Subject: Foldable camera drone for our toy range

Hello,

We mould and assemble plastic toys. We want to add a foldable quadcopter with a camera, for teenagers and adults who film outdoors for fun. It should look like the aircraft a film crew uses. We plan for 100,000 a year.

With its propellers turning it may be at most 360 mm wide, 320 mm long and 200 mm high. It must fold by hand, without tools, into a case that is 160 mm wide, 320 mm long and 230 mm high inside. Ready to fly it has to stay under 250 g, where the lightest flying rules apply.

The rating on the label will be 3.7 V and 20 W, with 12 minutes of flight on a charge. The owner takes the battery out without tools and charges it with the 5 V micro-USB lead that we already pack with other toys. It must not go in upside down, and its casing must put itself out if the battery burns.

In flight the owner tilts the camera from level to straight down within 2 seconds and sees the picture on a phone. The drone should keep its place above the ground by itself, and notice a wall half a metre away ahead, behind and on both sides.

It flies in dry weather only. It must survive a hard landing of 20 N, about ten times its weight. A propeller that strikes something should give way.

Two limits on our side: our presses mould one plastic per shot, and final assembly is by hand, with screwdrivers, soldering irons, glue and simple jigs. Please keep every step within reach of that bench.

Kind regards,
Product manager, flying toys

# The design

**1. What it must lift and survive**

I size for 200 g, or 2 N, so each rotor carries 0.5 N in hover. The worst landing puts all 20 N on one foot. The mass budget is 170 g. Adding up the pieces gives about 196 g, an estimate to be weighed; the budget has to be raised to match.

**2. Two folding arms rather than four**

Four arms that swing in beside the body would pack narrower, but they need four hinges and four catches, all fitted by hand. I choose an H: one arm a side, each holding a fore-and-aft boom with a motor pod and a leg at both ends. That is two hinges.

The arms fold 38° downward. Thrust and landing both push them open against a stop, so they need no lock. The owner first turns the blades along the booms.

**3. Propellers for 20 W**

Ideal hovering power falls as the diameter grows. A 76 mm propeller would need 131/76 = 1.7 times the power of the 131 mm one I choose. Filling the length and width limits would allow 149 mm and save 12 %, but the longer arms would then fold to almost the full 160 mm of the case.

Rotors stand 190 mm apart across and 152 mm lengthwise, which leaves 21 mm between front and rear tips.

Each bought 1503 motor, 3,600 KV, drives its propeller directly. Hovering takes an estimated 4.4 mN m at 6,400 rpm, against 6 mN m rated. Full throttle at 3.7 V gives about 8,900 rpm, so (8,900/6,400)² = 1.9 times the weight.

The blades are nylon and swing on shoulder screws 5.2 mm from the shaft, so a struck blade folds back. A blade pulls with about 10 N in hover, hence 10 × (10,000/6,400)² = 24 N at top speed. Tightening with 0.12 N m gives 0.12/(0.2 × 0.0016) = 375 N of preload, about 300 MPa in an M1.6 thread. That calls for hardened screws.

**4. Booms that stay clear of the rotors' speed**

Rotors turn at 107 Hz in hover and at most 167 Hz. The boom is 7075 aluminium tube, 10 mm by 0.25 mm. With its pods it should ring above 250 Hz, an estimate to be tested. Even a solid 10 mm ABS rod has only 18 % of this tube's stiffness, so it would ring at about 105 Hz, right at hovering speed. Still to be worked out are the twist of arm and hinge, which lets the whole boom rock, and the blades' pulses at twice the rotors' speed, 213 to 333 Hz. If the rotors' speed or these pulses meet a resonance, the tubes or the hinge must be stiffened.

A 20 N landing on one foot gives 20 × 54 = 1,080 N mm at the edge of the T-joint, or 59 MPa. At the lead window in the middle it is about 120 MPa before the hole's own stress rise. The alloy carries over 400 MPa. The arms are 9 mm by 0.3 mm tube of the same alloy.

**5. Holding the arms open**

A 20 N landing on one side turns the arm with 20 × 68 = 1,360 N mm about its hinge. A heel at the hinge alone has at most 6.7 mm of lever, so it would press the plastic bracket with over 200 N. A 1.4 mm wire stay below the arm has 29 mm of lever and carries 47 N. It slides about 17 mm into the belly as the arm folds. The heel remains as a second stop.

A sprung 3.5 mm ball drops into a notch at either end of travel. With 30 N behind it and a 43° flank it holds 30 × tan 43° × 7.15 mm = 0.2 N m, about 2.4 N by hand at the boom.

**6. A body in three layers**

Two shells would put battery and electronics in one room and hide the solder joints. I put a frame with a deck between an upper shell and a belly cover. The battery slides in above the deck, and the main board hangs under it, where motor leads are soldered from below. For service the camera's yoke comes off first, because the camera hangs below two of the belly's screws; six screws then free the belly. Slots in belly and tail cool the boards, which dry-weather use allows.

**7. The battery**

20 W for 0.2 h is 4 Wh. An 803060 cell of 1,500 mAh holds 5.55 Wh. It sits well aft to balance the camera. Its flame-retardant ABS case also holds the micro-USB charger. The lid is glued on in a jig, because welding it by ultrasound would take a welder, which the bench doesn't have. Two squeezed latches release it at the tail, and a 3 mm rib on the lid blocks it when upside down.

**8. Camera and sensors**

Only tilt is asked for, so only tilt is powered; the drums and post give the film-crew look. Even with all 13 g at the front of the bezel, 31 mm out, the servo needs 4 mN m. It is rated for 10. At 60°/s it takes 1.5 s for 90°. The camera stays at least 19 mm above the floor.

Four infrared emitters and one receiver sit in a head on the nose, with the emitters about 90 mm above the blades, which therefore stay at least 30° off their axes. The receiver stands in a closed well, so that it doesn't see the emitters directly. A second camera in the belly watches the ground.

**9. Leads**

Motor and lamp leads run inside boom and arm and pass under the hinge pin. The head, servo and video leads have enough slack to be plugged in with their shell 45 mm off its place.

**Making**

- Shells, frame, brackets, neck, head, T-joints, pods, legs, yoke and camera: moulded ABS, mostly with walls of 0.9 to 1.2 mm, drafted, with rounded inside corners.
- Battery case: moulded flame-retardant ABS, glued shut in a jig once cell and charger are in.
- Lenses and light rings in polycarbonate, feet in TPE: separate mouldings, since the presses take one plastic per shot.
- Root sleeves and blades in nylon, blade carriers in glass-filled nylon, swivels in acetal: moulded.
- Tubes: sawn, drilled in a jig, anodised.
- Stays: hard stainless wire, headed, bent, blackened.
- Blade screws: headed, thread-rolled, hardened.
- Window and foam tape: die-cut. Detent springs: coiled.
- Boards: reflowed. Motors, servo, cameras, video module, cell, connectors and most screws: bought.

**Assembly**

1. Screw light board, light ring and motor into each pod.
2. Slide the T-joint's halves onto each boom, loose, since they no longer pass once the pods are on. Thread the leads through the booms; bond on the pods; hook in and screw on the legs.
3. Draw the leads through the arms; bond arms, T-joints and root sleeves in a jig.
4. Lay spring, ball and arm into the upturned bracket; press in the hinge pin.
5. Screw the main board under the deck, slide the brackets in, solder the motor leads.
6. Fit neck and head to the upper shell, plug in the head and close the shell.
7. Attach the stays, plug in the equipped belly cover and screw it on.
8. Plug in camera and servo, then close the yoke over them.
9. Check the rotors' directions, fit the blades and slide in the battery.

**Check against the brief**

- Flying size: met, 321 × 283 × 181 mm.
- Case and folding by hand: the size is met, about 141 mm wide, 283 mm long and 202 mm high with the blades along the booms. They swing freely, though, and fall outward on the tilted motors; a clip to hold them has to be added. Only the width shrinks; the folded feet add 21 mm of height.
- Under 250 g: met by estimate, 196 g; to be weighed.
- 3.7 V: met.
- 20 W and 12 minutes: missed on a cautious count. Four motors at 1.9 A plus the boards make 8 A, which is 30 W and 11 minutes. The bridges chop the supply, so the real draw should be lower; to be measured. Larger propellers are the remedy for the time, at the expense of room in the case: at 149 mm, with motors wound for 3,600 × 0.88² = 2,800 KV, the count falls to 7.6 × 0.88 + 0.4 = 7.1 A, which is nearly 13 minutes but still 26 W. With the present motors it would rise, since a larger propeller needs more torque for the same lift. Both times empty the cell completely, and 13 minutes is under a tenth more than 12, so a larger cell has to be worked out as well. The motors, the longer arms and booms and their fold into the case still have to be worked out; the model has the 131 mm propellers. If the measured draw stays above 20 W too, may the label carry the higher figure?
- Micro-USB charging, removal without tools, upside-down stop: met; with its rib the pack is 14.2 mm thick, and the bay is 11.55 mm high under its roof guides, between which the rib passes only when the pack is the right way up.
- Self-extinguishing casing: material chosen for it; to be tested.
- Tilt: met, 90° in 1.5 s.
- Live picture, holding position, walls at half a metre: to be tested.
- 20 N landing: to be tested. The booms carry it by calculation; the arms, the plastic T-joints and the hinge brackets need drop tests, above all on one foot.
- Blades give way: met, each can fold back by 130°.
- One plastic per shot: met.
- 100,000 a year on a hand bench: every step of the final assembly suits the bench, but 56 screws, the threading of leads and the setting of the battery case's glue take time; not costed. The glued seam has to pass the drop and flame tests.
- Balance: the centre of mass should lie within 5 mm of the rotors' middle; to be tested.

design.py (build123d, millimetres) builds the pieces and their assembly, and ends with product, the parts list, where each made piece names the folder of its shop programs. Its other words: bodies: what moves as one, the first standing still; joins: how the copies of a body hold; joints: a tree, each at 0 in the pose drawn; stops: copies that meet at the end of a range; loops: pins that close a linkage; followers: pushed along until they touch; springs: their two ends; cables: drawn only; order: each copy with the way it comes from, and how far; show: about six seconds of the product at work; limbs: a latch, tab or flap that bends as part of its piece; carries: the load of its use; yearly: how many are made in a year; spec: the ratings, loads, sizes and flows of such a product; drives: what moves each axis; tools: tool points with their payload; balances: it walks, flies, swims or balances. Part 1 of 3:

FILE: design.py
"""Folding camera quadcopter with an H frame. The nose points to -y; the arms are open and the camera is level."""
import functools
import itertools
import math

from build123d import *


# Mouldings and their screws
WALL, THIN, THICK = 1.0, 0.9, 1.1
DRAFT, SHUT_OFF = 0.6, 3  # the edges of windows lean more, where the halves of a mould shut on each other
CORNER_R, ROOT_R = 0.5, 0.35  # inside, where walls meet and at the roots of ribs
PIP_D = 1.6  # lenses and drum caps are gated on a pip at the back, where the stub touches nothing
SCREW_SIZES = {1.7: dict(pilot=1.3, clear=1.9, head=3.6, boss=3.6), 1.4: dict(pilot=1.1, clear=1.6, head=3.0, boss=3.2)}
FLANGE = 1.2  # under a screw's head

# Frame
TRACK = 190  # between left and right rotors
ROTOR_BASE = 152  # between front and rear rotors
BOOM_Z = 54
HINGE = Vector(27, 0, 103.5)
DROOP = 35
FOLD = 38  # travel of the arms
STAY_Y = 20
STAY_EYE = Vector(85.3, STAY_Y, 56.5)
SWIVEL = Vector(19.8, STAY_Y, 75.4)

# Fuselage. u runs down the belly towards the tail, w is the height above the belly.
SLOPE = 28
BELLY_Z = 76.5  # under the middle of the frame
NOSE_Y, NOSE_HALF, NOSE_R, NOSE_T = -62, 15.4, 7, 1.4  # wall
KNEE_Y, HALF_WIDTH, FLANK_T = -22, 24.5, 1.2  # wall
BELLY_HALF, CHIN_Y = 14.5, -59.5
NOSE_LOW_SEAM, NOSE_HIGH_SEAM, NOSE_GROOVE = 112, 114, 117.5
BROW_Z, BROW_Y, ROOF_Z, ROOF_HALF, ROOF_T = 142, -55, 145.5, 13, 1.25  # wall
LOW_SEAM_W, DECK_W, EAR_W, SHOULDER_W, BACK_W = 6.5, 31.5, 37, 43, 48.5
TAIL_U, SHOULDER_RUN = 44, 10.3
DECK_T, FRAME_WALL = 1.1, 1.7  # the wall thins towards the rim
CHEEK_X, CHEEK_Y, CHEEK_GAP, CHEEK_LOW = 30.6, 9.9, 6.85, 91.5
BRACKET_NECK, BRACKET_SCREW = 8, Vector(20.1, -12.8, 121.2)  # half the width of the wedge-shaped neck at its foot
NOTCH_Z, SHELF_X, SHELF_T = 94.6, 19.7, 2  # a shelf between two ribs backs each bracket
LUG_X, LUG_Y, LUG_LOW = 29.5, (31, 41), 82
NOSE_LENS_AT, NOSE_LENS, NOSE_LENS_DIP = (-39.5, 131.8), (19, 2.6), 21
NOSE_LENS_PIP = Vector(-7, 0, -3.6)
NOSE_SCREW, WAIST_SCREW, TAIL_SCREW = Vector(9.9, -56.2, 112.4), Vector(19.3, -20, 95.5), Vector(10.5, 36, 65)  # head seats
LUG_SCREW, NOSE_PAD = Vector(26.6, 36, 90.6), 2.6
BOARD_Z, BOARD_T, BOARD_HALF, BOARD_Y = 98, 0.8, 17, (-34, 19.5)
BOARD_HOLES = [(s * 14, y) for y in (-31, 13) for s in (1, -1)]
DECK_WINDOWS = [(-44, 29, 17), (-32, 22, 17), (-3, 31, 25), (24, 31, 15), (44, 31, 10)]  # y, width, length
BUTTON_Y, BUTTON_D, BUTTON_SEAT, BUTTON_GAP = -12, 6, 87, 0.5  # the gap to the switch takes up the shells' scatter
SWITCH_H, SWITCH_TRAVEL, BOARD_PROP = 4.3, 0.25, (0.4, -17)  # the prop backs the board behind the switch
FLOW_Y, FLOW_Z, FLOW_SIZE, FLOW_LENS = 4, 78.5, 8, 5  # downward camera
INLETS, INLET = [(s * 11.2, y) for s in (1, -1) for y in (12.5, 23.5)], (9, 1.8)  # cooling air for the boards: x, y; length, width
OUTLET_XS, OUTLET_WIDTH, OUTLET_Z = range(-15, 16, 5), 3, (65.5, 79.5)
GIMBAL_SOCKETS, SOCKET_DEEP, SOCKET_Z = [(-3.1, 6), (3.6, 5)], 3.4, (99.5, 106)  # camera and servo plug in inside the post: x, width
VIDEO_U, VIDEO_SIZE, TAPE, TAPE_R, TAPE_T = 24, (19, 20, 3), (16, 16), 1.5, 1.0

# Battery
PACK_HALF, PACK_U, PACK_W, PACK_SPLIT = 16.5, -33, (31.6, 42.8), 37.5
CELL, CELL_U = (30, 62, 8), 12.6  # size 803060 with its protection board
CHARGER, CHARGER_R, CHARGER_U, CHARGER_W, PEG_X = (31, 12, 0.8), 2.5, -26, 33.4, 6.5
CONTACT_HALF, CONTACT_H, CONTACT_PITCH, CONTACT_LEAD, PLUG_LENGTH, PLUG_GAP = 5, 4, 5, 0.5, 7, 0.5
LATCH_X, LATCH_T, LATCH_U, LATCH_BEND, CATCH_U, BARB = 18.5, 2.8, 22, 4.4, 39.5, 1.0
GUSSET_U, GRIP_U, GRIP_RIBS, GRIP_LIP = 11, 57.5, (49, 52), 1.8
PACK_TRAVEL, PACK_PLAY, PACK_CHAMFER = 80, 0.25, 2
KEY_X, KEY_LENGTH, KEY_H = 5, 22, 3  # upside down, the pack stops in the mouth on this rib
# Guides of the bay; each flares towards the mouth. Stations: y, play
DECK_RAILS, SIDE_GUIDES = [(-11, 0.12), (2, 0.15), (17, 0.3), (24, 2.3)], [(39, 0.35), (47, 0.35), (61, 4.8)]
ROOF_GUIDES = [[(4, 0.25), (9, 0.25), (16, 4.2)], [(45, 0.25), (50, 0.25), (60, 4.2)]]
PACK_END = TAIL_U - 0.1 + PACK_PLAY  # the pack is pushed this play past its place, so that the latches click in

# Sensor head
NECK_Y, NECK_R, NECK_TOP_R, HEAD_LOW, HEAD_SEAM = -29, 12.6, 10.3, 156, 166
HEAD_CORNERS = [(8.5, -44, HEAD_SEAM), (11.3, -37, HEAD_SEAM), (12.2, -26, HEAD_SEAM), (11, -12, HEAD_SEAM), (6, -7, HEAD_SEAM),
                (7.6, -43.8, 169.5), (5.4, -43.7, 172), (5.8, -39, 175), (6.5, -29, 178), (6, -14, 179), (4, -8.5, 175),
                (7, -43.2, HEAD_LOW), (7.6, -16, HEAD_LOW), (4, -8, 160)]
LOBE_CORNERS = [(10, -27, HEAD_SEAM), (16.5, -19.5, HEAD_SEAM), (16.5, -11.5, HEAD_SEAM), (9, -8.5, HEAD_SEAM),
                (14, -18, 173), (14, -12.5, 173), (5, -21, 177.6), (5, -13.5, 178), (13, -18, 161.5), (13, -12.5, 161.5), (6, -21, 157), (6, -14, 157)]
FACE_Y, FACE_OUTLINE, FACE_RING = -44.6, [(5.2, 171.7), (7.4, 169.4), (8.5, HEAD_SEAM), (5.6, 160)], 6.2  # the raised plate round the front emitter: x, z
EMITTERS = [((0, -43.9, HEAD_SEAM), (0, -1, 0)), ((0, -7.4, HEAD_SEAM), (0, 1, 0)), ((16.1, -15.5, HEAD_SEAM), (1, 0, 0)), ((-16.1, -15.5, HEAD_SEAM), (-1, 0, 0))]  # tip, way
EMITTER_D, EMITTER_LENGTH, EMITTER_REACH = 3, 4.6, (6.6, 6.6, 10.6, 10.6)  # reach: from the tip back to the leads' bend
EMITTER_SLEEVE, LEAD_PITCH, LEAD_DRILL, LEAD_TAIL = (3.6, 5.4), 2.54, 0.8, 1.6  # black sleeves leave only the lenses open
RECEIVER_Y, RECEIVER_D, RECEIVER_TOP, WELL_D = -22, 4.6, 181, 6.2  # a well shuts the receiver off from the emitters
SENSOR_Z, SENSOR_T, SENSOR_HALF, SENSOR_Y = 161.6, 0.8, 7.5, (-39, -11.5)
HEAD_SCREWS, NECK_SCREW = [(-3.6, -32), (0, -16.8)], Vector(4.5, -26, ROOF_Z - ROOF_T)
HEAD_CABLE, HEAD_CABLE_D = Vector(2, -34, 0), 6  # passes the lead's plug
NUB_YS, NUB_X, NUB_D = (-30.7, -24.5), 13.6, 2.4
CREST_HALF, CREST_Y, CREST_Z, CREST_GROOVES = 3.8, (-15, -9.5), 180.2, (-1.5, 0, 1.5)

# Camera and yoke; their pieces have the origin on the tilt axis
CAMERA = Vector(0, -49, 53)
BODY_HALF, BODY_HIGH, BODY_CORNER, BODY_FRONT, BODY_BACK = 15.6, 13.6, 5.6, 9.5, 8.5
BARREL_R, BARREL_END, BEZEL_T, BEZEL_BORE = 12.6, 29.5, 1.5, 9.3
TRUNNION_R, TRUNNION_X, SPIGOT_R, SPIGOT_BORE = 7, 18.5, 4, 2.9
LENS_D, LENS_Y, WINDOW_R, WINDOW_T = 7, -27, 10.3, 0.5
HOLDER_HALF, HOLDER_Y, POCKET_DEEP = 4.5, -23.85, 2.5  # a square pocket clocks the lens holder
CAMERA_SCREWS = [(11, 9), (-11, -9)]  # x, z, in two corners of the body
SERVO_X, SERVO_Y, SERVO_HALF, SERVO_SHAFT, SERVO_FLATS = (-5.5, 10), (-12, 4), 4.1, 3, 2.2
DRUM_R, DRUM_X, CAP_R, CAP_X = 9.9, (18.8, 24.2), 8.2, (23.2, 25.2)
POST_Y, POST_R, COLLAR_R, COLLAR_Z = 1, 10.7, 12.2, (32.5, 38)
GIMBAL_ARM = [(-5, 31), (-5, 26), (-2, 23.5), (13, 23.5), (19.5, 17), (19.5, -6), (27, -6), (27, 20), (16, 31)]  # y, z
GIMBAL_HALF, BEAM_HALF, BEAM_DRAFT = 7.7, 5, 1
BEAM_PLAN = [(0, 19.5), (10.6, 18.8), (DRUM_X[0], 10), (DRUM_X[0], 6), (23, 6), (23, 10.5), (11.5, 25.5), (0, 26)]
YOKE_SCREWS = [(-5.2, 41.5), (7.2, 41), (21.8, 21.3), (22.3, 8.5)]  # y, z; the last, just over the beam, keeps the drums from spreading
TAB_T = 2

# Arms
ARM_D, ARM_WALL, BOOM_D, BOOM_WALL, TUBE_PLAY = 9, 0.3, 10, 0.25, 0.1  # walls and play
ARM_FROM, ARM_TO, ARM_SCREW, ARM_PEG = 7, 77, 17, 69  # along the arm from its hinge
SLEEVE_R, SLEEVE_END_X, SLEEVE_BOSS, KNUCKLE_R, KNUCKLE_HALF, WIRE_WAY = 5.65, 45, 6.7, 6, 6.5, 7
HEEL = [(CHEEK_X - 0.1, 106.4), (38, 101.7), (38, 102.6), (CHEEK_X + 0.7, 110.2), (CHEEK_X - 0.1, 110.2)]  # x, z with the arm open
HINGE_PIN, PIN_HEAD, PIN_Y, BOOM_PIN, PEG_D, BOOM_WINDOW = (2, 19), (3, 0.5), -9.75, (1.5, 4), 2, 6
CLOCK_HOLE = 1.5  # in a tube, for the flat end of a 1.4 screw
BOOM_PIN_X = 6  # the key pin's outer end; it lies level, where bending leaves the boom's wall unloaded
BALL_D, BALL_Y, BALL_LEAN, NOTCH_DEPTH, SPRING_D, SPRING_WIRE, SPRING_FITTED, SPRING_FREE = 3.5, -4.7, 3.5, 0.6, 3.5, 0.7, 5.6, 6.55  # detent, 30 N
TEE_HALF, TEE_R, TEE_WAIST_R = 22, 6.3, 7.2
TEE_COLLARS = [(-18, 14.2, 7.8), (-15.5, 13, 8.8), (-13, 11, 8)]  # x, z from the boom's axis, radius
TEE_SCREWS = [(-14.6, 3.7), (-11.2, 17.8)]
STAY_D, STAY_BEND, STAY_HOOK, STAY_HEAD, SWIVEL_D, SWIVEL_LENGTH = 1.4, 2.4, 270, (2.8, 0.9), 4, 7

# Pods; their pieces have the origin on the floor under the motor, and the boom comes from +y
POD_R, POD_BORE, POD_Z, POD_FLOOR = 12, 11, (49.5, 61.5), 56.8
SOCKET_R, SOCKET_Y, POD_SCREW = 6.3, (12, 24), Vector(0, 18, 45.3)
LEG_PROFILE = [(3.2, 3.5), (4.4, 15), (5.6, 27), (6.8, 36), (8.4, 41), (10.6, 46), (11.6, POD_Z[0])]  # radius, z
LEG_LENS, LEG_LENS_Z, CHEVRON_Z = (18.5, 6.2), 35.8, 29.5
LEG_LENS_PIP = Vector(0, -3.8, 28.5)
FOOT_STEM, FOOT_GRIP, FOOT_BARB = 4.4, 3, 0.35  # the bore in the leg's end, its length, and the barb behind it
LEG_SPIGOT, HOOK_HALF, HOOK_REACH, HOOK_Z, HOOK_PLAY = 3, 2.2, 10.1, 50.7, 0.3  # the leg hooks over a lug opposite its screw
RING_TOP, RING_BORE, LIGHT_R, LIGHT_T, RING_GAP = 63.3, 9.7, 10.6, 0.6, 1.2
MOTOR_PCD, MOTOR_SCREW, MOTOR_CLEAR = 9, 1.6, 1.8  # seat of a 1503 motor: three M1.6
BELL_D, MOTOR_H, STATOR_D, STATOR_H, SHAFT_D = 18.5, 10, 15, 3, 2
MOTOR_BASE_T, MOTOR_BEARING, BELL_TOP_T, BELL_MOUTH = 2.6, (5, 1.5), 2, 0.4  # the mouths of the bell's threads are relieved
LEAD_HOLE, LAMP_Y = (0, 8), -8

# Propellers
PROP_R, PIVOT_R, ROTOR_ANGLE = 65.5, 5.2, 43
CARRIER_T, EYE_D, EYE_H, PIVOT_D, PIVOT_HEAD, END_PLAY = 1.3, 6.2, 5.2, 2.4, (3.6, 1.2), 0.25
BLADE_ROWS = [(2, 1.9, -1.9, 20, 2.2), (6, 4, -4, 27, 1.7), (12, 6.3, -6.6, 26, 1.2), (20, 7, -8.2, 21, 1.0), (30, 6.3, -8.4, 17, 0.9),
              (42, 4.8, -7.4, 14, 0.8), (52, 3.2, -5.8, 12, 0.75), (57.5, 2, -4.2, 11, 0.75), (PROP_R - PIVOT_R, 0.4, -2.2, 11, 0.7)]  # x, leading y, trailing y, pitch, thickness
BLADE_THREAD, BLADE_KEY = 2, (1.5, 0.9)  # the blade screw's thread and hexagon socket
BLADE_EDGE, BLADE_CAMBER, BLADE_Z = 0.7, 0.04, 2.8  # edges as thin as the melt fills

# Where leads meet the boards, in each board's x and y
BATTERY_WIRES, HEAD_PLUG, SERVO_PLUG, VIDEO_PLUG, RADIO_AERIAL = [(2.4, -31), (-2.4, -31)], (-8.2, -29.6), (4.8, 16.2), (-3.2, 16.2), (13, 8.6)
PHASE_WIRES, PHASE_PITCH = [(s * 15.2, y) for y in (-19.8, -8.2) for s in (-1, 1)], 3.7
LAMP_PLUGS = [(s * x, 1.5) for x in (7.9, 13.5) for s in (-1, 1)]
LAMP_WIRES, HEAD_WIRES, CELL_TABS = [(-4.3, 7.4), (-2.8, 7), (3.3, 7.3)], [(x, -33) for x in (1.2, 2.7, 4.2)], [(-2.7, 3.9), (2.7, 3.9)]
THERMISTOR_PAD = (-7, 4.8)
EMITTER_LEADS = [[(tip[0] - way[0] * reach + k * way[1], tip[1] - way[1] * reach + k * way[0]) for k in (LEAD_PITCH / 2, -LEAD_PITCH / 2)] for (tip, way), reach in zip(EMITTERS, EMITTER_REACH)]
RECEIVER_LEADS = [(k * LEAD_PITCH, RECEIVER_Y) for k in (-1, 0, 1)]


def sin(degrees):
    return math.sin(math.radians(degrees))


def cos(degrees):
    return math.cos(math.radians(degrees))


def tan(degrees):
    return math.tan(math.radians(degrees))


UP, DOWN = Vector(0, 0, 1), Vector(0, 0, -1)
RIGHT, AFT = Vector(1, 0, 0), Vector(0, 1, 0)
BELLY = Plane((0, 0, BELLY_Z), x_dir=RIGHT, z_dir=(0, sin(SLOPE), cos(SLOPE)))
BOOM = Vector(TRACK / 2, 0, BOOM_Z)
ARM = Plane(HINGE, x_dir=(cos(DROOP), 0, -sin(DROOP)), z_dir=(sin(DROOP), 0, cos(DROOP)))
STAY_LENGTH = math.sqrt((STAY_EYE - SWIVEL).length ** 2 - STAY_BEND ** 2)
STAY_DIP = math.degrees(math.atan2(SWIVEL.Z - STAY_EYE.Z, STAY_EYE.X - SWIVEL.X) + math.atan2(STAY_BEND, STAY_LENGTH))
BALL = HINGE + AFT * BALL_Y + Vector(sin(BALL_LEAN), 0, cos(BALL_LEAN)) * (KNUCKLE_R - NOTCH_DEPTH + BALL_D / 2)
SPRING_Z = BALL.Z + math.sqrt((BALL_D / 2) ** 2 - (SPRING_D / 2 - SPRING_WIRE) ** 2)
LIGHT_Z = POD_FLOOR + WALL
MOTOR_Z = LIGHT_Z + LIGHT_T + RING_GAP + THICK
MOTOR_HOLES = [(MOTOR_PCD / 2 * cos(a), MOTOR_PCD / 2 * sin(a)) for a in (30, 150, 270)]
BOOM_HALF = ROTOR_BASE / 2 - SOCKET_Y[0]
PIVOT_LENGTH = CARRIER_T + EYE_H - PIVOT_HEAD[1] + END_PLAY


def height(y, w):
    """z of the plane that lies w above the belly."""
    return BELLY_Z + (w - y * sin(SLOPE)) / cos(SLOPE)


def sloped(x, u, w):
    return BELLY.from_local_coords((x, u, w))


def pin(at, way, d, length, draft=0.0):
    """A peg or core pin, d across at its foot, that narrows by the draft."""
    plane = Plane(Vector(at), z_dir=way)
    return Solid.make_cone(d / 2, d / 2 - length * tan(draft), length, plane) if draft else Solid.make_cylinder(d / 2, length, plane)


def boss(at, way, length, size, name="boss"):
    """A screw's boss or counterbore, growing from its working face."""
    return pin(at, way, SCREW_SIZES[size][name], length, -DRAFT)


def bore(at, way, length, size, name, draft=0.0):
    return pin(at, way, SCREW_SIZES[size][name] + length * tan(draft), length, draft)


def block(xs, ys, zs, plane=Plane.XY):
    return plane * Solid.make_box(xs[1] - xs[0], ys[1] - ys[0], zs[1] - zs[0], Plane((xs[0], ys[0], zs[0])))


def rib(xs, ys, root, tip, plane=Plane.XY, draft=DRAFT):
    """A drafted block with the given sizes at its root."""
    ends = [Wire.make_polygon([(xs[0] + k, ys[0] + k, z), (xs[1] - k, ys[0] + k, z), (xs[1] - k, ys[1] - k, z), (xs[0] + k, ys[1] - k, z)])
            for z, k in ((root, 0), (tip, abs(tip - root) * tan(draft)))]
    return plane * Solid.make_loft(ends, ruled=True)


def guide(stations, root, thick=1.3):
    """A drafted rib along the battery's bay. Stations: x of its inner face, y, and w of its edge; its root lies at w = root."""
    sections = []
    for n, (x, y, w) in enumerate(stations):
        k = abs(w - root) / cos(SLOPE) * tan(DRAFT)
        edge = y + k * ((n == 0) - (n == len(stations) - 1))
        sections.append(Wire.make_polygon([(x - k, y, height(y, root)), (x + thick + k, y, height(y, root)), (x + thick, edge, height(edge, w)), (x, edge, height(edge, w))]))
    return Solid.make_loft(sections, ruled=True)


def prism(plane, outline, start, end):
    return plane * Solid.extrude(Face(Wire.make_polygon([(a, b, start) for a, b in outline])), (0, 0, end - start))


def turned(profile, plane=Plane.XY):
    """A profile of (radius, height) turned about the plane's normal."""
    return plane * Solid.revolve(Face(Wire.make_polygon([(r, 0, h) for r, h in profile])), 360, Axis.Z)


def both(*solids):
    """The solids and their mirror images on the left."""
    return [s for solid in solids for s in (solid, solid.mirror(Plane.YZ))]


def facet(a, b, c, inside):
    """The plane through three corners, facing away from a point inside."""
    a, b, c = Vector(a), Vector(b), Vector(c)
    normal = (b - a).cross(c - a).normalized()
    return Plane(a, z_dir=normal if normal.dot(a - Vector(inside)) > 0 else -normal)


def faceted(facets, inset=0.0):
    """The symmetric convex body that lies behind all facets of its right side."""
    with BuildPart() as body:
        add(block((0, 60), (-100, 100), (0, 220)))
        for plane in facets:
            split(bisect_by=plane.offset(-inset), keep=Keep.BOTTOM)
        mirror(about=Plane.YZ)
    return body.part.solid()


def hull(corners):
    """The facets of the right side of the symmetric convex body on these corners."""
    points = [Vector(s * x, y, z) for x, y, z in corners for s in (1, -1)]
    middle, found = sum(points, Vector()) / len(points), []
    for a, b, c in itertools.combinations(points, 3):
        normal = (b - a).cross(c - a)
        if normal.length > 1e-6:
            normal = normal.normalized() * math.copysign(1, normal.dot(a - middle))
            if normal.X > -1e-6 and all(normal.dot(p - a) < 1e-6 for p in points) and all((normal - f.z_dir).length > 1e-6 for f in found):
                found.append(Plane(a, z_dir=normal))
    return found


def edges_between(body, first, second):
    """The edges, on both sides, where two facets meet."""
    def on(edge, plane):
        return all(abs(plane.z_dir.dot(Vector(abs(p.X), p.Y, p.Z) - plane.origin)) < 1e-4 for p in (edge @ 0, edge @ 1))
    return [e for e in body.edges() if on(e, first) and on(e, second)]


# Fuselage
NOSE_CORNER = Vector(NOSE_HALF, NOSE_Y, NOSE_HIGH_SEAM)
KNEE = Vector(HALF_WIDTH, KNEE_Y, height(KNEE_Y, DECK_W))
INSIDE = Vector(0, -20, 110)
SEAM_RISE = (KNEE.Z - NOSE_HIGH_SEAM) / (KNEE_Y - NOSE_Y)
TAIL = Plane(sloped(0, TAIL_U, 0), z_dir=BELLY.y_dir)


def walls(nose, cheek, flank):
    """Nose face, tapering cheek and flank through the upper seam; each leans inward by its angle going up."""
    return [Plane(NOSE_CORNER, z_dir=(0, -1, tan(nose))),
            facet(NOSE_CORNER, KNEE, KNEE + Vector(-tan(cheek), 0, 1), INSIDE),
            Plane(KNEE, z_dir=RIGHT + BELLY.z_dir * tan(flank))]


def high_seam(drop=0.0):
    """All that lies under the seam between upper shell and frame."""
    line = [(-110, NOSE_HIGH_SEAM + (-110 - NOSE_Y) * SEAM_RISE), (KNEE_Y, KNEE.Z), (110, height(110, DECK_W))]
    return prism(Plane.YZ, [(y, z - drop) for y, z in line] + [(110, -20), (-110, -20)], -80, 80)


def low_seam():
    """All that lies under the seam between frame and belly cover."""
    knee = height(KNEE_Y, LOW_SEAM_W)
    line = [(-110, knee + (NOSE_LOW_SEAM - knee) * (-110 - KNEE_Y) / (NOSE_Y - KNEE_Y)), (KNEE_Y, knee), (110, height(110, LOW_SEAM_W))]
    return prism(Plane.YZ, line + [(110, -20), (-110, -20)], -80, 80)


def creased(body, edge):
    normals = [f.normal_at(edge @ 0.5) for f in body.faces() if edge in f.edges()]
    return normals[0].get_angle(normals[-1]) > 5


def rounded(room, where=lambda edge: True, radius=CORNER_R):
    """A room whose creases are rounded, so that the walls round it meet in a radius."""
    with BuildPart() as body:
        add(room)
        fillet([e for e in body.edges() if where(e) and creased(body.part, e)], radius)
    return body.part


def rounded_hull(sides, others, inset, edge=0.0):
    """A faceted body whose nose corners are rounded, and with edge its other creases."""
    with BuildPart() as body:
        add(faceted([*sides, Plane.XY.offset(160), Plane((0, 0, 30), z_dir=DOWN), Plane((0, 80, 0), z_dir=AFT)], inset))
        fillet(edges_between(body.part, sides[0].offset(-inset), sides[1].offset(-inset)), NOSE_R - inset)
        add(faceted(others, inset), mode=Mode.INTERSECT)
        if edge:
            fillet([e for e in body.edges() if min((e @ 0).Z, (e @ 1).Z) > 60 and (e.center() - BELLY.origin).dot(BELLY.z_dir) > 8 and creased(body.part, e)], edge - inset)
    return body.part


@functools.cache
def upper_hull(inset=0.0):
    """The skin of the upper shell, open towards the tail."""
    crest = Vector(ROOF_HALF, (BACK_W - (ROOF_Z - BELLY_Z) * cos(SLOPE)) / sin(SLOPE), ROOF_Z)
    shoulder = crest + Vector(SHOULDER_RUN, 0, (SHOULDER_W - BACK_W) / cos(SLOPE))
    tops = [Plane.XY.offset(ROOF_Z), BELLY.offset(BACK_W),
            facet((0, NOSE_Y, BROW_Z - 0.3), (1, NOSE_Y, BROW_Z - 0.3), (0, BROW_Y, ROOF_Z), INSIDE),
            facet(crest, shoulder, (ROOF_HALF - 1.5, BROW_Y, ROOF_Z), INSIDE),
            facet(crest, shoulder, crest + BELLY.y_dir, INSIDE)]
    with BuildPart() as body:
        add(rounded_hull(walls(1, 2, 5), tops, inset, 2.5))
        add(pin((0, NECK_Y, ROOF_Z - inset), DOWN, 2 * (NECK_R + 0.2 - 1.3 * inset), 10, -3))  # seat of the neck
    return body.part


@functools.cache
def lower_hull(inset=0.0, lean=-DRAFT - 0.1):
    """The skin of the frame, or with the opposite lean its room."""
    return rounded_hull(walls(lean, lean, lean), [Plane.XY.offset(150)], inset)


@functools.cache
def belly_hull(inset=0.0):
    """The skin of the belly cover."""
    bilge = Vector(HALF_WIDTH - 0.3, KNEE_Y, height(KNEE_Y, LOW_SEAM_W - 0.3))
    keel = Vector(BELLY_HALF, KNEE_Y, height(KNEE_Y, 0))
    jaw = Vector(NOSE_HALF + 0.6, NOSE_Y, NOSE_LOW_SEAM - 0.5)
    chin = Vector(0, CHIN_Y, height(CHIN_Y, 0))
    bottoms = [Plane(BELLY.origin, z_dir=-BELLY.z_dir), TAIL, facet(bilge, keel, keel + BELLY.y_dir, INSIDE), facet(bilge, keel, jaw, INSIDE),
               facet(chin, chin + RIGHT, (0, NOSE_Y, jaw.Z - 0.5), INSIDE)]
    return rounded_hull(walls(*[-DRAFT - 0.1] * 3), bottoms, inset)


def ahead_of(u):
    return block((-80, 80), (-200, u), (-80, 150), BELLY)


def nose_lens_plane():
    """The long axis of the right nose lens is x, and z points out along the mould's slide."""
    y, z = NOSE_LENS_AT
    cheek = walls(1, 2, 5)[1]
    x = -cheek.z_dir.dot(Vector(0, y, z) - cheek.origin) / cheek.z_dir.X
    return Plane((x, y, z), x_dir=(0, cos(NOSE_LENS_DIP), -sin(NOSE_LENS_DIP)), z_dir=RIGHT)


def nose_lens_slot(play=0.0, reach=4.0):
    with BuildPart() as slot:
        with BuildSketch(nose_lens_plane().offset(-4)):
            SlotOverall(NOSE_LENS[0] + play, NOSE_LENS[1] + play)
        extrude(amount=4 + reach)
    return slot.part


def ear(x, ys, inset=0.0, start=18):
    """What stands above the seam at a hinge or lug: it falls outward from the flank."""
    foot = height(ys[1], DECK_W) - 1
    with BuildPart() as body:
        add(rib((start, x - inset), (ys[0] + inset, ys[1] - inset), foot, foot + 30))
        split(bisect_by=Plane(sloped(HALF_WIDTH, 0, EAR_W), z_dir=BELLY.z_dir + RIGHT * 0.35).offset(-inset), keep=Keep.BOTTOM)
        split(bisect_by=Plane(sloped(x, 0, EAR_W - 3.8), z_dir=BELLY.z_dir + RIGHT * 1.6).offset(-inset), keep=Keep.BOTTOM)
    return body.part


def ear_pockets():
    """They core out the right ear from below, on both sides of its screw."""
    half = SCREW_SIZES[1.7]["boss"] / 2
    return (ear(LUG_X, (LUG_Y[0], LUG_Y[1] - 0.6), THICK, HALF_WIDTH - 0.3) - rib((20, 32), (LUG_SCREW.Y - half, LUG_SCREW.Y + half), LUG_SCREW.Z, LUG_SCREW.Z + 15, draft=-DRAFT)).solids()


def make_upper_shell():
    nose_boss = NOSE_SCREW + UP * (FLANGE + NOSE_PAD)
    nose, cheek, flank = walls(1, 2, 5)
    room = upper_hull(WALL) & rounded_hull([nose, cheek, flank], [Plane.XY.offset(ROOF_Z + THICK - ROOF_T), nose.offset(THICK - NOSE_T), flank.offset(THICK - FLANK_T)], THICK)
    with BuildPart() as shell:
        add([upper_hull(), *both(ear(LUG_X, LUG_Y))])
        add(both(rib((ROOF_HALF, ROOF_HALF + 1.3), (-50, -28), ROOF_Z - 1.2, ROOF_Z + 0.1, draft=12)))  # beads beside the neck
        add([room, high_seam(), nose_groove(), *both(*ear_pockets())], mode=Mode.SUBTRACT)
        add(both(guide([(PACK_HALF + play, y, PACK_SPLIT + 1) for y, play in SIDE_GUIDES], BACK_W) & upper_hull(WALL / 2)))  # these lead the battery in
        add(both(*(guide([(8.5, y, PACK_W[1] + play) for y, play in stations], BACK_W - 0.5) for stations in ROOF_GUIDES)))  # and these hold it down
        add(ahead_of(TAIL_U), mode=Mode.INTERSECT)
        add(both(pin(HINGE - AFT * CHEEK_GAP, AFT, 2 * KNUCKLE_R + 0.8, 2 * CHEEK_GAP)), mode=Mode.SUBTRACT)  # room for the knuckles
        add(both(boss(nose_boss, UP, 40, 1.7) & upper_hull(WALL / 2)))
        add(both(bore(nose_boss, UP, 5.5, 1.7, "pilot"), bore(LUG_SCREW, UP, 6.5, 1.7, "pilot"), bore(NECK_SCREW, UP, 2, 1.7, "clear"), nose_lens_slot(0.06)), mode=Mode.SUBTRACT)
        with BuildSketch(Plane.XY.offset(ROOF_Z)):  # the head's cable and its plug pass under the neck
            with Locations((0, HEAD_CABLE.Y)):
                SlotOverall(17, 9)
        extrude(amount=-2, mode=Mode.SUBTRACT)
    return shell.part


def nose_groove(half=0.25, depth=0.15):
    """The fine line round the nose, which runs out into the seam."""
    end = NOSE_Y + (NOSE_GROOVE - NOSE_HIGH_SEAM) / SEAM_RISE + 1
    return block((-40, 40), (-90, end), (NOSE_GROOVE - half, NOSE_GROOVE + half)) - upper_hull(depth)


def make_nose_lens():
    plane = nose_lens_plane()
    rise = tan(math.degrees(math.atan2(-walls(1, 2, 5)[1].z_dir.dot(plane.x_dir), walls(1, 2, 5)[1].z_dir.X)))
    with BuildPart() as lens:
        with BuildSketch():
            SlotOverall(*NOSE_LENS)
        extrude(amount=4, both=True)
        split(bisect_by=Plane((0, 0, 0.5), z_dir=(-rise, 0, 1)), keep=Keep.BOTTOM)
        fillet(lens.faces().sort_by(Axis.Z)[-1].edges(), 0.7)
        split(bisect_by=Plane((0, 0, -1.3), z_dir=(-rise, 0, 1)), keep=Keep.TOP)
        add(pin(NOSE_LENS_PIP, UP, PIP_D, 1.5, -3))
    return lens.part


def shelf_edge():
    """The plane in which a bracket's shelf and ribs end; it faces the flank."""
    return Plane((SHELF_X, 0, NOTCH_Z), z_dir=(1, 0, tan(SHUT_OFF)))


def hinge_notch():
    """The bracket slides down into this: its grooves take the flank, and its flanges pass through the deck. The folded sleeve stops in a saddle at the bottom."""
    saddle = pin(HINGE, (cos(DROOP + FOLD), 0, -sin(DROOP + FOLD)), 2 * SLEEVE_R, 14) & rib((21, 26), (-6, 6), NOTCH_Z, NOTCH_Z - 3, draft=SHUT_OFF)
    flanges = rounded(rib((15, HALF_WIDTH - FRAME_WALL), (-CHEEK_Y - 0.15, CHEEK_Y + 0.15), 120, NOTCH_Z), lambda e: (e @ 0.5).Z < 119, ROOT_R).split(shelf_edge())
    return rib((SHELF_X + 1.5, 36), (-BRACKET_NECK - 0.1, BRACKET_NECK + 0.1), NOTCH_Z, 120, draft=-SHUT_OFF).fuse(flanges, saddle)


def bracket():
    """The right arm's hinge: two cheeks under a roof that holds the detent."""
    flank, lip = HALF_WIDTH + 0.05, Vector(BALL.X, BALL.Y, HINGE.Z + KNUCKLE_R + 0.4)
    with BuildPart() as body:
        add(rib((flank - 0.05, CHEEK_X), (-CHEEK_Y, CHEEK_Y), 119, CHEEK_LOW))
        split(bisect_by=Plane((flank, 0, CHEEK_LOW + 0.8), z_dir=(0.75, 0, -1)), keep=Keep.BOTTOM)
        add([rib((22.2, 26), (-BRACKET_NECK, BRACKET_NECK), NOTCH_Z, 120, draft=-SHUT_OFF), rib((20.5, HALF_WIDTH - FRAME_WALL - 0.15), (-CHEEK_Y, CHEEK_Y), 120, NOTCH_Z + 0.5)])
        add(high_seam(), mode=Mode.INTERSECT)
        tab = rib((BRACKET_SCREW.X - 2, BRACKET_SCREW.X + 2.3), (BRACKET_SCREW.Y - 2.2, -CHEEK_GAP - 0.3), 115, BRACKET_SCREW.Z)
        add([s - high_seam() for s in (ear(CHEEK_X - 0.1, (0.05 - CHEEK_Y, CHEEK_Y - 0.05), start=flank), tab)])
        add([bracket_room(), pin(HINGE - AFT * (CHEEK_GAP - 0.2), AFT, 2 * KNUCKLE_R + 0.8, 2 * CHEEK_GAP - 0.4)], mode=Mode.SUBTRACT)
        add(rib((flank, CHEEK_X - 0.5), (-CHEEK_GAP - 1, BALL.Y + BALL_D / 2 + 1.4), 122, lip.Z) & ear(CHEEK_X, (-CHEEK_Y, CHEEK_Y), WALL / 2, flank + 0.05))
        r, deep = BALL_D / 2 + 0.14, SPRING_Z + SPRING_FITTED - lip.Z
        pocket = turned([(0, -1.5), (r + 0.3, -1.5), (r + 0.25, 0), (r, 0.35), (r - deep * tan(DRAFT), deep), (0, deep)], Plane(lip))
        add([pocket, hinge_pin_hole(), bore(BRACKET_SCREW, DOWN, 5, 1.7, "clear")], mode=Mode.SUBTRACT)
    return body.part


def roof_side():
    """Above the seam, the rear wall of the bracket's room leans in this plane."""
    z = height(CHEEK_GAP, DECK_W)
    return Plane((0, CHEEK_GAP - 0.2, z), z_dir=(0, 1, tan(SHUT_OFF)))


def bracket_room():
    """It leaves a thick lip for the heel."""
    gap = rib((15, 40), (-CHEEK_GAP, CHEEK_GAP), 88, 122)
    behind_lip = gap & rib((0, CHEEK_X - 2.3), (-9, 9), 105, 130)
    return (behind_lip & high_seam()).fuse(behind_lip & ear(CHEEK_X, (-CHEEK_Y, CHEEK_Y), 1.2).split(roof_side(), Keep.BOTTOM), gap & block((0, 50), (-9, 9), (80, HEEL[-1][1] - 1.3)))


def make_bracket_right():
    return bracket()


def make_bracket_left():
    with BuildPart() as body:
        add(bracket())
        mirror(about=Plane.YZ, mode=Mode.REPLACE)
    return body.part


def hinge_pin_hole(reach=2):
    """With a lead-in, from reach ahead of the pin's head."""
    r = HINGE_PIN[0] / 2 - 0.02
    return turned([(0, -reach), (r + 0.3, -reach), (r + 0.3, 0.05), (r, 0.35), (r, HINGE_PIN[1] + 1.5), (0, HINGE_PIN[1] + 1.5)], Plane(HINGE + AFT * PIN_Y, z_dir=AFT))


def stay_slot():
    """The stay swings through this as the arm folds."""
    return block((SWIVEL.X - 0.6, 30), (STAY_Y - STAY_D / 2 - 0.3, STAY_Y + STAY_D / 2 + 0.3), (60, SWIVEL.Z + 0.2))


def swivel_bearing():
    return pin(SWIVEL - AFT * (SWIVEL_LENGTH / 2 + 0.15), AFT, SWIVEL_D + 0.2, SWIVEL_LENGTH + 0.3)


def frame_room():
    """Under the deck; its corners are rounded all along the walls."""
    return rounded(lower_hull(FRAME_WALL, DRAFT) & high_seam(DECK_T), lambda e: min((e @ 0).Z, (e @ 1).Z) > 60 and abs((e % 0.5).Z) < 0.9 and (e @ 0.5).Y < 70)


def make_frame():
    with BuildPart() as frame:
        add([lower_hull(), *both(rib((20, LUG_X), LUG_Y, 97, LUG_LOW))])
        add(high_seam(), mode=Mode.INTERSECT)
        add(ahead_of(TAIL_U - WALL - 0.1), mode=Mode.INTERSECT)
        add([low_seam(), frame_room()], mode=Mode.SUBTRACT)
        with BuildSketch():
            for y, width, length in DECK_WINDOWS:
                with Locations((0, y)):
                    RectangleRounded(width, length, 2.5)
        extrude(amount=150, mode=Mode.SUBTRACT)

        # posts for the belly cover and the main board, and the ribs that seat the swivels; the front one keeps its swivel on the stay
        feet = [WAIST_SCREW + UP * FLANGE, TAIL_SCREW + UP * FLANGE, *(Vector(x, y, BOARD_Z + BOARD_T) for x, y in BOARD_HOLES if x > 0)]
        hanging = [rib((SWIVEL.X - 1.7, HALF_WIDTH - 0.5), (STAY_Y + front, STAY_Y + rear), 104, SWIVEL.Z + 0.6) for front, rear in ((-4.85, -2.4), (1.6, 3.5))]
        hanging.append(rib((WAIST_SCREW.X, HALF_WIDTH - 0.5), (WAIST_SCREW.Y - 0.7, WAIST_SCREW.Y + 0.7), 124, WAIST_SCREW.Z + 4))
        hanging.append(rib((15, HALF_WIDTH - 0.5), (-CHEEK_Y - 1.5, CHEEK_Y + 1.5), 126, NOTCH_Z - SHELF_T).split(shelf_edge()))  # the notch leaves ribs and shelf of this
        add(both(*(s & high_seam(0.5) for s in hanging)))
        fillet(frame.edges(Select.NEW).filter_by(lambda e: (e @ 0.5).Z > SWIVEL.Z + 1 and abs((e @ 0.5).X) > SHELF_X), ROOT_R)
        add(both(*(boss(foot, UP, 40, 1.7) & high_seam(0.5) for foot in [*feet, BRACKET_SCREW + DOWN * 8])))
        add([*both(pin(NOSE_SCREW + UP * FLANGE, UP, 4.6, NOSE_PAD)), pin((*BOARD_PROP, BOARD_Z + BOARD_T + 0.1), UP, 1.8, 30, -DRAFT) & high_seam(0.5)])

        # on the deck: rails and catches for the battery, a cradle for its plug, and tabs that locate the upper shell
        plug_y = sloped(0, PACK_U - PLUG_GAP - PLUG_LENGTH, DECK_W).Y
        catch = Plane(sloped(0, CATCH_U + 0.02, 0), z_dir=BELLY.y_dir)
        on_deck = [(rib((CONTACT_HALF + 1.05, CONTACT_HALF + 2.55), (plug_y - 1.3, plug_y + 6), 118, 130), 3),
                   *((rib((21.6, HALF_WIDTH - FLANK_T - 0.12), ys, z, z + 12), 1.2) for ys, z in (((11, 16), 100), ((-20.5, -16.5), 118))),
                   (rib((LATCH_X + LATCH_T + 0.1, 22.8), (44, sloped(0, TAIL_U - 1.2, DECK_W).Y), 83, 95).split(catch), 3)]
        add(both(*(s & block((0, 30), (-60, TAIL_U - WALL - 0.1), (DECK_W - 0.5, DECK_W + tall), BELLY) for s, tall in on_deck)))
        add(both(guide([(PACK_HALF + play, y, DECK_W + 2.5) for y, play in DECK_RAILS], DECK_W - 0.5)))
        add(block((-CONTACT_HALF - 1.2, CONTACT_HALF + 1.2), (plug_y - 1.3, plug_y), (KNEE.Z - 0.9, KNEE.Z + 2)))

        add(both(*(bore(foot, UP, 5.4, 1.7, "pilot", DRAFT) for foot in feet), *(pin(foot + UP * 12, UP, 1.9, 30, -DRAFT) for foot in feet[:3])), mode=Mode.SUBTRACT)
        lug_core = rib((LUG_SCREW.X - 1.6, LUG_SCREW.X + 1.3), (LUG_Y[0] + 1.4, LUG_Y[1] - 1.4), LUG_SCREW.Z - 1.2, LUG_LOW - 1, draft=-DRAFT)
        add(both(bore(NOSE_SCREW, UP, 6, 1.7, "clear"), bore(LUG_SCREW, UP, 6, 1.7, "clear"), boss(LUG_SCREW, DOWN, 12, 1.7, "head"), lug_core,
                 bore(BRACKET_SCREW, DOWN, 7, 1.7, "pilot", DRAFT), hinge_notch(), stay_slot(), swivel_bearing()), mode=Mode.SUBTRACT)
    return frame.part


def yoke_screw_seats():
    return [CAMERA + Vector(0, y, z) for y, z in YOKE_SCREWS]


def outlets(reach=56):
    """Slots in the tail wall."""
    return [rib((x - OUTLET_WIDTH / 2, x + OUTLET_WIDTH / 2), OUTLET_Z, -41, -reach, Plane.XZ, -DRAFT) for x in OUTLET_XS]


def make_belly_cover():
    post = CAMERA.Y + POST_Y
    with BuildPart() as cover:
        add(belly_hull())
        add(rounded(belly_hull(THIN), lambda e: (e @ 0.5).Z < 145), mode=Mode.SUBTRACT)
        add(low_seam().fuse(block((-30, 30), (TAIL_U - WALL, 60), (0, DECK_W - 0.05), BELLY)), mode=Mode.INTERSECT)  # the tail wall rises to the deck
        seats = (NOSE_SCREW, WAIST_SCREW, TAIL_SCREW)
        saddle = rib((SWIVEL.X - 3.4, SWIVEL.X + 3.4), (STAY_Y - 5.2, STAY_Y + 5.2), 63, SWIVEL.Z) - block((10, SWIVEL.X + 1), (STAY_Y - 1.7, STAY_Y + 1.7), (SWIVEL.Z - 3, 90))
        inner = [*both(*(pin(seat + UP * FLANGE, DOWN, 5.4, 16, -DRAFT) for seat in seats), saddle),
                 pin((0, BUTTON_Y, BUTTON_SEAT), DOWN, BUTTON_D + 2.7, 10, -DRAFT),
                 rib((-FLOW_SIZE / 2 - 1.5, FLOW_SIZE / 2 + 1.5), (FLOW_Y - FLOW_SIZE / 2 - 1.5, FLOW_Y + FLOW_SIZE / 2 + 1.5), 68, FLOW_Z + 2),
                 rib((-7.3, 7.3), (post - SOCKET_DEEP / 2 - 1.1, post + SOCKET_DEEP / 2 + 1.1), SOCKET_Z[0], SOCKET_Z[1])]
        add([s & belly_hull(WALL / 2) for s in inner])
        for seat in yoke_screw_seats()[:2]:  # the yoke's halves close on these tabs
            add(rib((-TAB_T / 2 - 0.15, TAB_T / 2 + 0.15), (seat.Y - 2.4, seat.Y + 2.4), seat.Z + 14, seat.Z - 2.3) - block((-9, 9), (-90, 0), (0.5, 30), BELLY))
            add(bore(seat - RIGHT * 3, RIGHT, 6, 1.7, "clear"), mode=Mode.SUBTRACT)
        add(both(*(bore(seat, UP, 2, 1.7, "clear") for seat in seats), *(boss(seat, DOWN, 16, 1.7, "head") for seat in seats), stay_slot(), swivel_bearing()), mode=Mode.SUBTRACT)
        add([pin((0, BUTTON_Y, BUTTON_SEAT), DOWN, BUTTON_D + 0.3, 10, -DRAFT), pin((0, FLOW_Y, FLOW_Z - 1), DOWN, FLOW_LENS + 2.4, 10, -5), pin((0, FLOW_Y, FLOW_Z), DOWN, FLOW_LENS + 0.3, 2),
             block((-FLOW_SIZE / 2 - 0.05, FLOW_SIZE / 2 + 0.05), (FLOW_Y - FLOW_SIZE / 2 - 0.05, FLOW_Y + FLOW_SIZE / 2 + 0.05), (FLOW_Z, FLOW_Z + 5))], mode=Mode.SUBTRACT)
        add([rib((x - width / 2 - 0.1, x + width / 2 + 0.1), (post - SOCKET_DEEP / 2 - 0.1, post + SOCKET_DEEP / 2 + 0.1), SOCKET_Z[1], SOCKET_Z[0]) for x, width in GIMBAL_SOCKETS], mode=Mode.SUBTRACT)
        mouth = [(SWIVEL.X - SWIVEL_D / 2 - 0.4, SWIVEL.X + SWIVEL_D / 2 + 0.4), (STAY_Y - SWIVEL_LENGTH / 2 - 0.45, STAY_Y + SWIVEL_LENGTH / 2 + 0.45)]
        add(both(rib(*mouth, SWIVEL.Z, SWIVEL.Z - 0.7, draft=30)), mode=Mode.SUBTRACT)  # lead-ins for the swivels
        with BuildSketch(Plane.XY.offset(OUTLET_Z[0] - 8)):
            with Locations(*INLETS):
                SlotOverall(*INLET, rotation=90)
        extrude(amount=16, mode=Mode.SUBTRACT)
        add(outlets(), mode=Mode.SUBTRACT)
    return cover.part


def make_power_button():
    """Origin: the underside of its flange. Its hollow stem presses on the rim of the plunger."""
    stem, r = BOARD_Z - SWITCH_H - BUTTON_GAP - BUTTON_SEAT, BUTTON_D / 2
    with BuildPart() as button:
        add(turned([(0, -6.4), (r - 0.5, -6.2), (r - 0.07, -5.7), (r, 0), (r + 1, 0), (r + 1, WALL), (r - 0.6, WALL), (r - 0.7, stem), (0, stem)]))
        add(pin(UP * stem, DOWN, 2.6, stem + 5, DRAFT), mode=Mode.SUBTRACT)
    return button.part


def make_foam_tape():
    with BuildPart() as tape:
        with BuildSketch():
            RectangleRounded(*TAPE, TAPE_R)
        extrude(amount=TAPE_T)
    return tape.part


# Battery; its pieces lie in x, u, w
def contact_window(floor):
    """The share of the window in the half that has this floor; it widens towards the seam."""
    top = CHARGER_W + CHARGER[2]
    sill = top - 0.1 if floor < PACK_SPLIT else top + CONTACT_H + 0.1
    return rib((-CONTACT_HALF - 0.1, CONTACT_HALF + 0.1), (PACK_U - 1, PACK_U + 2), sill, PACK_SPLIT, draft=-SHUT_OFF)


def usb_window():
    """For a micro-USB B socket."""
    return rib((PACK_HALF - 2, PACK_HALF + 1), (CHARGER_U - 4.2, CHARGER_U + 4.2), CHARGER_W + CHARGER[2] - 0.2, PACK_SPLIT, draft=-SHUT_OFF)


def pack_outline(end, inset=0.0):
    """The pack's plan at the seam; its nose is chamfered."""
    side, nose, corner = PACK_HALF - inset, PACK_U + inset, PACK_CHAMFER - 0.586 * inset
    half = [(side - corner, nose), (side, nose + corner), (side, end)]
    return Face(Wire.make_polygon([(x, u, PACK_SPLIT) for x, u in half + [(-x, u) for x, u in half[::-1]]]))


def pack_hull(floor, end, draft, inset=0.0):
    """The skin of one half of the pack, from the seam to its floor; with an inset, the room in it."""
    with BuildPart() as body:
        extrude(pack_outline(end, inset), amount=abs(floor - PACK_SPLIT) - inset, dir=UP * math.copysign(1, floor - PACK_SPLIT), taper=draft)
    return body.part


def pack_half(floor, end, room_end, draft=DRAFT):
    """A tray from the seam to its floor."""
    way, deep = UP * math.copysign(1, floor - PACK_SPLIT), abs(floor - PACK_SPLIT)
    with BuildPart() as tray:
        add(pack_hull(floor, end, draft))
        split(bisect_by=Plane((0, PACK_U + 0.5 + deep * tan(draft), floor), z_dir=way - AFT), keep=Keep.BOTTOM)
        add([rounded(pack_hull(floor, room_end, draft, THIN), lambda e: abs((e @ 0.5).Z - PACK_SPLIT) > 1), contact_window(floor)], mode=Mode.SUBTRACT)
    return tray.part


def gusset_pocket():
    """It leaves of the latch's root a strut, a brace and a floor."""
    ends = [Wire.make_polygon([(PACK_HALF + k, GUSSET_U + 3.5 + k, w), (PACK_HALF + 0.8 - k, GUSSET_U + 3.5 + k, w), (LATCH_X + 0.7 - 1.6 * k, LATCH_U - 2 - k, w), (PACK_HALF + k, LATCH_U - 2 - k, w)])
            for w, k in ((PACK_SPLIT, 0), (PACK_W[0] + THIN, 0.06))]
    return Solid.make_loft(ends, ruled=True)

def make_battery_tray():
    outer, deep, stop = LATCH_X + LATCH_T, PACK_SPLIT - PACK_W[0], CHARGER_U + CHARGER[1] / 2 + 0.05
    with BuildPart() as tray:
        add([rib((-PACK_HALF - 0.1, PACK_HALF + 0.1), (PACK_END, PACK_END + 1.05), PACK_SPLIT, w) for w in (PACK_W[0], BACK_W)])  # closes the tail, and stops against the upper shell
        for s in (1, -1):
            split(bisect_by=Plane((s * ROOF_HALF, 0, BACK_W), z_dir=(s * (BACK_W - SHOULDER_W), 0, SHOULDER_RUN)), keep=Keep.BOTTOM)
        add(pack_half(PACK_W[0], PACK_END + THIN, PACK_END))
        with BuildSketch(Plane((0, 0, PACK_SPLIT), x_dir=-RIGHT, z_dir=DOWN)):  # two latches, squeezed by their grips to let go and pull the pack out
            with BuildLine():
                Polyline((PACK_HALF - 0.5, GUSSET_U), (PACK_HALF + 0.1, GUSSET_U), (outer, LATCH_U - 1), (outer, CATCH_U - 3), (outer + BARB, CATCH_U - 0.6), (outer + BARB, CATCH_U), (outer, CATCH_U),
                         *(corner for u in GRIP_RIBS for corner in ((outer, u - 0.6), (outer + 0.4, u - 0.3), (outer + 0.4, u + 0.3), (outer, u + 0.6))),
                         (outer, GRIP_U - 2), (outer + GRIP_LIP, GRIP_U - 1.3), (outer + GRIP_LIP, GRIP_U - 0.3), (outer + GRIP_LIP - 0.3, GRIP_U), (outer - 1.3, GRIP_U),
                         (LATCH_X, CATCH_U), (LATCH_X, LATCH_U + 0.6), (LATCH_X - 0.6, LATCH_U), (PACK_HALF - 0.5, LATCH_U), close=True)
            make_face()
            mirror(about=Plane.YZ)
        extrude(amount=deep, taper=DRAFT)
        add(both(gusset_pocket()), mode=Mode.SUBTRACT)
        add(rib((0.5 - PACK_HALF, PACK_HALF - 0.5), (stop, stop + THICK), PACK_W[0] + 0.5, CHARGER_W + 2))  # takes the plug's push, and keeps the board off the cell
        fillet(tray.edges(Select.NEW), ROOT_R)
        add(both(block((CHARGER[0] / 2 - 1.2, PACK_HALF - 0.5), (CHARGER_U - 4.5, stop + 0.5), (PACK_W[0] + 0.5, CHARGER_W)),  # ledges for the board
                 block((PEG_X, PEG_X + 1.2), (PACK_U + 0.5, PACK_U + 2.2), (PACK_W[0] + 0.5, CHARGER_W))))
        add(usb_window(), mode=Mode.SUBTRACT)
    return tray.part


def make_battery_lid():
    wall, nose, top = PACK_HALF - THIN - 0.08, PACK_U + THIN + 0.08, CHARGER_W + CHARGER[2]
    u = CHARGER_U + 5
    with BuildPart() as lid:
        add(pack_half(PACK_W[1], PACK_END + 1, PACK_END + 2, SHUT_OFF))
        split(bisect_by=Plane((0, PACK_END - 0.05, PACK_SPLIT), z_dir=AFT + UP * tan(DRAFT)), keep=Keep.BOTTOM)  # the tray's tail wall closes this end
        # pegs at sides and nose hold the board down and locate the lid
        add(both(rib((wall - 1.8, wall + 0.4), (u - 0.6, u + 0.6), PACK_W[1] - 0.5, PACK_SPLIT), rib((wall - 1.7, wall), (u - 0.53, u + 0.53), PACK_SPLIT, top),
                 rib((PEG_X, PEG_X + 1.2), (nose - 0.4, nose + 1.3), PACK_W[1] - 0.5, PACK_SPLIT), rib((PEG_X + 0.07, PEG_X + 1.13), (nose, nose + 1.2), PACK_SPLIT, top)))
        add(rib((KEY_X, KEY_X + WALL), (nose + 0.5, nose + KEY_LENGTH), PACK_W[1] - 0.5, PACK_W[1] + KEY_H))
    return lid.part


# Sensor head
@functools.cache
def head_hull(inset=0.0):
    return faceted(hull(HEAD_CORNERS), inset).fuse(faceted(hull(LOBE_CORNERS), inset)).clean()


@functools.cache
def head_room():
    """Its corners are rounded."""
    rooms = []
    for corners in (HEAD_CORNERS, LOBE_CORNERS):
        with BuildPart() as room:
            add(faceted(hull(corners), THIN + CORNER_R))
            offset(amount=CORNER_R)
        rooms.append(room.part)
    return rooms


def emitter_seats():
    """Half of each lies in either half of the head: a bore for the sleeve, and a recess in the skin."""
    r = EMITTER_SLEEVE[0] / 2 + 0.05
    front = [(FACE_RING / 2, 3), (FACE_RING / 2, 0.4), (FACE_RING / 2 - 0.3, 0.1), (r, 0.1)]
    others = [(r + 1, 3), (r + 1, 0.7), (r, 0.2)]
    return [turned([(0, 3), *(others if n else front), (r, -EMITTER_LENGTH), (0, -EMITTER_LENGTH)], Plane(tip, z_dir=way)) for n, (tip, way) in enumerate(EMITTERS)]


def head_half(way):
    with BuildPart() as half:
        add(prism(Plane.XZ, FACE_OUTLINE + [(-x, z) for x, z in FACE_OUTLINE[::-1]], -FACE_Y - 2.5, -FACE_Y))
        split(bisect_by=Plane((0, FACE_Y, HEAD_SEAM), z_dir=way * tan(1) - AFT), keep=Keep.BOTTOM)
        add([head_hull(), *both(*(turned([(0, -3), (NUB_D / 2, -3), (NUB_D / 2, -0.4), (NUB_D / 2 - 0.4, 0), (0, 0)], Plane((NUB_X, y, HEAD_SEAM), z_dir=RIGHT)) for y in NUB_YS))])
        add([*head_room(), *emitter_seats()], mode=Mode.SUBTRACT)
        split(bisect_by=Plane((0, 0, HEAD_SEAM), z_dir=way))
    return half.part


def receiver_well(wall=0.0):
    """It stands on the sensor board; its cone leads the receiver's dome into the hole."""
    r, dome = WELL_D / 2, RECEIVER_D / 2 + 0.15
    profile = [(r + wall, 0), (r + wall + 0.2, 19)] if wall else [(r, 0), (r - 0.1, 9), (dome + 0.1, 11.5), (dome, 19)]
    return turned([(0, 0), *profile, (0, 19)], Plane((0, RECEIVER_Y, SENSOR_Z + SENSOR_T)))


def make_head_top():
    with BuildPart() as top:
        add(head_half(UP))
        add(rib((-CREST_HALF, CREST_HALF), CREST_Y, 175.5, CREST_Z, draft=10) - head_hull(WALL / 2))
        add([rib((x - 0.25, x + 0.25), (CREST_Y[0] - 1, CREST_Y[1] + 1), CREST_Z, CREST_Z - 0.5, draft=10) for x in CREST_GROOVES], mode=Mode.SUBTRACT)
        feet = [Vector(x, y, SENSOR_Z + SENSOR_T) for x, y in HEAD_SCREWS]
        add([s & head_hull(WALL / 2) for s in (receiver_well(THIN), *(boss(foot, UP, 20, 1.4) for foot in feet))])
        add([receiver_well(), *(bore(foot, UP, 5, 1.4, "pilot") for foot in feet)], mode=Mode.SUBTRACT)
    return top.part


def make_head_base():
    with BuildPart() as base:
        add(head_half(DOWN))
        for x, y in HEAD_SCREWS:
            seat = Vector(x, y, SENSOR_Z - WALL)
            add(pin(seat + UP * WALL, DOWN, 4.8, SENSOR_Z - HEAD_LOW, -DRAFT) & head_hull(WALL / 2))
            add([boss(seat, DOWN, 8, 1.4, "head"), bore(seat, UP, 2, 1.4, "clear")], mode=Mode.SUBTRACT)
        foot = NECK_SCREW + UP * ROOF_T
        add(both(boss(foot, UP, HEAD_LOW - ROOF_Z + 0.5, 1.7)))  # these reach down through the neck
        add([*both(bore(foot, UP, 5.6, 1.7, "pilot"), pin(foot + UP * 6.6, UP, 1.9, 6, -DRAFT)), pin(HEAD_CABLE + UP * HEAD_LOW, UP, HEAD_CABLE_D, 2)], mode=Mode.SUBTRACT)
    return base.part


def make_neck():
    """Origin: the middle of its foot."""
    tall = HEAD_LOW - ROOF_Z
    with BuildPart() as neck:
        with BuildSketch(Plane.XZ):
            with BuildLine():
                Polyline((NECK_R - WALL - 0.1, 0), (NECK_R, 0), (NECK_R - 0.02, 0.8), (NECK_TOP_R + 0.9, tall - 3.6), (NECK_TOP_R + 0.5, tall - 3.4), (NECK_TOP_R, tall - 0.5), (NECK_TOP_R - 0.5, tall),
                         (0, tall), (0, tall - THICK), (NECK_TOP_R - WALL - 0.3, tall - THICK), (NECK_TOP_R - WALL, tall - THICK - 0.3), (NECK_TOP_R - 0.3, tall - 4), close=True)
            make_face()
        revolve(axis=Axis.Z)
        with Locations((NECK_SCREW.X, NECK_SCREW.Y - NECK_Y, tall), (-NECK_SCREW.X, NECK_SCREW.Y - NECK_Y, tall)):
            Hole(2)
        with BuildSketch(Plane.XY.offset(tall)):  # for the head's cable
            with Locations((0, HEAD_CABLE.Y - NECK_Y + 0.5)):
                SlotOverall(12, HEAD_CABLE_D + 1)
        extrude(amount=-THICK, mode=Mode.SUBTRACT)
    return neck.part


# Camera
FORWARD = Plane.XZ  # its normal points to the nose


def camera_outline(depth, inset):
    """The eight-sided section of the camera's body, depth ahead of the tilt axis."""
    x, z, corner = BODY_HALF - inset, BODY_HIGH - inset, BODY_CORNER - 0.586 * inset
    quarter = [(x, z - corner), (x - corner, z)]
    half = quarter + [(-a, b) for a, b in quarter[::-1]]
    return Wire.make_polygon([(a, -depth, b) for a, b in half + [(a, -b) for a, b in half[::-1]]])


def camera_body(depth, inset=0.0):
    """The body from the seam to its chamfered end; depth is negative for the back."""
    way = math.copysign(1, depth)
    rows = [(0, inset), (depth - way * (2 + 0.4 * inset), inset + 0.15), (depth - way * inset, 2 + 0.4 * inset + (depth < 0) * 0.6)]
    return Solid.make_loft([camera_outline(*row) for row in rows], ruled=True)


def camera_room(depth):
    return rounded(camera_body(depth, THICK), lambda e: abs((e @ 0.5).Y) > 1)


def barrel_room(inset):
    return turned([(0, 0), (BARREL_R - inset + 0.05, 0), (BARREL_R - inset - 0.2, BARREL_END - 0.5 - inset), (WINDOW_R - 0.3 + inset * 0.4, BARREL_END - 0.5 - inset),
                   (LENS_D / 2 + 1.4 + inset * 0.4, -LENS_Y - 2.2 - inset), (0, -LENS_Y - 2.2 - inset)], FORWARD)


def trunnions():
    return both(turned([(0, BODY_HALF - 1.5), (TRUNNION_R, BODY_HALF - 1.5), (TRUNNION_R, TRUNNION_X - 0.15), (SPIGOT_R, TRUNNION_X), (0, TRUNNION_X)], Plane.YZ))


def trunnion_bore():
    """It is relieved behind the lands that bear on the spigots."""
    relief = turned([(0, 0), (TRUNNION_R - 1.2, 0), (TRUNNION_R - 1.2, TRUNNION_X - 2), (0, TRUNNION_X - 1.7)], Plane.YZ)
    return pin(RIGHT * -20, RIGHT, 2 * SPIGOT_R + 0.2, 40).fuse(*both(rounded(relief, lambda e: (e @ 0.5).X > BODY_HALF)))
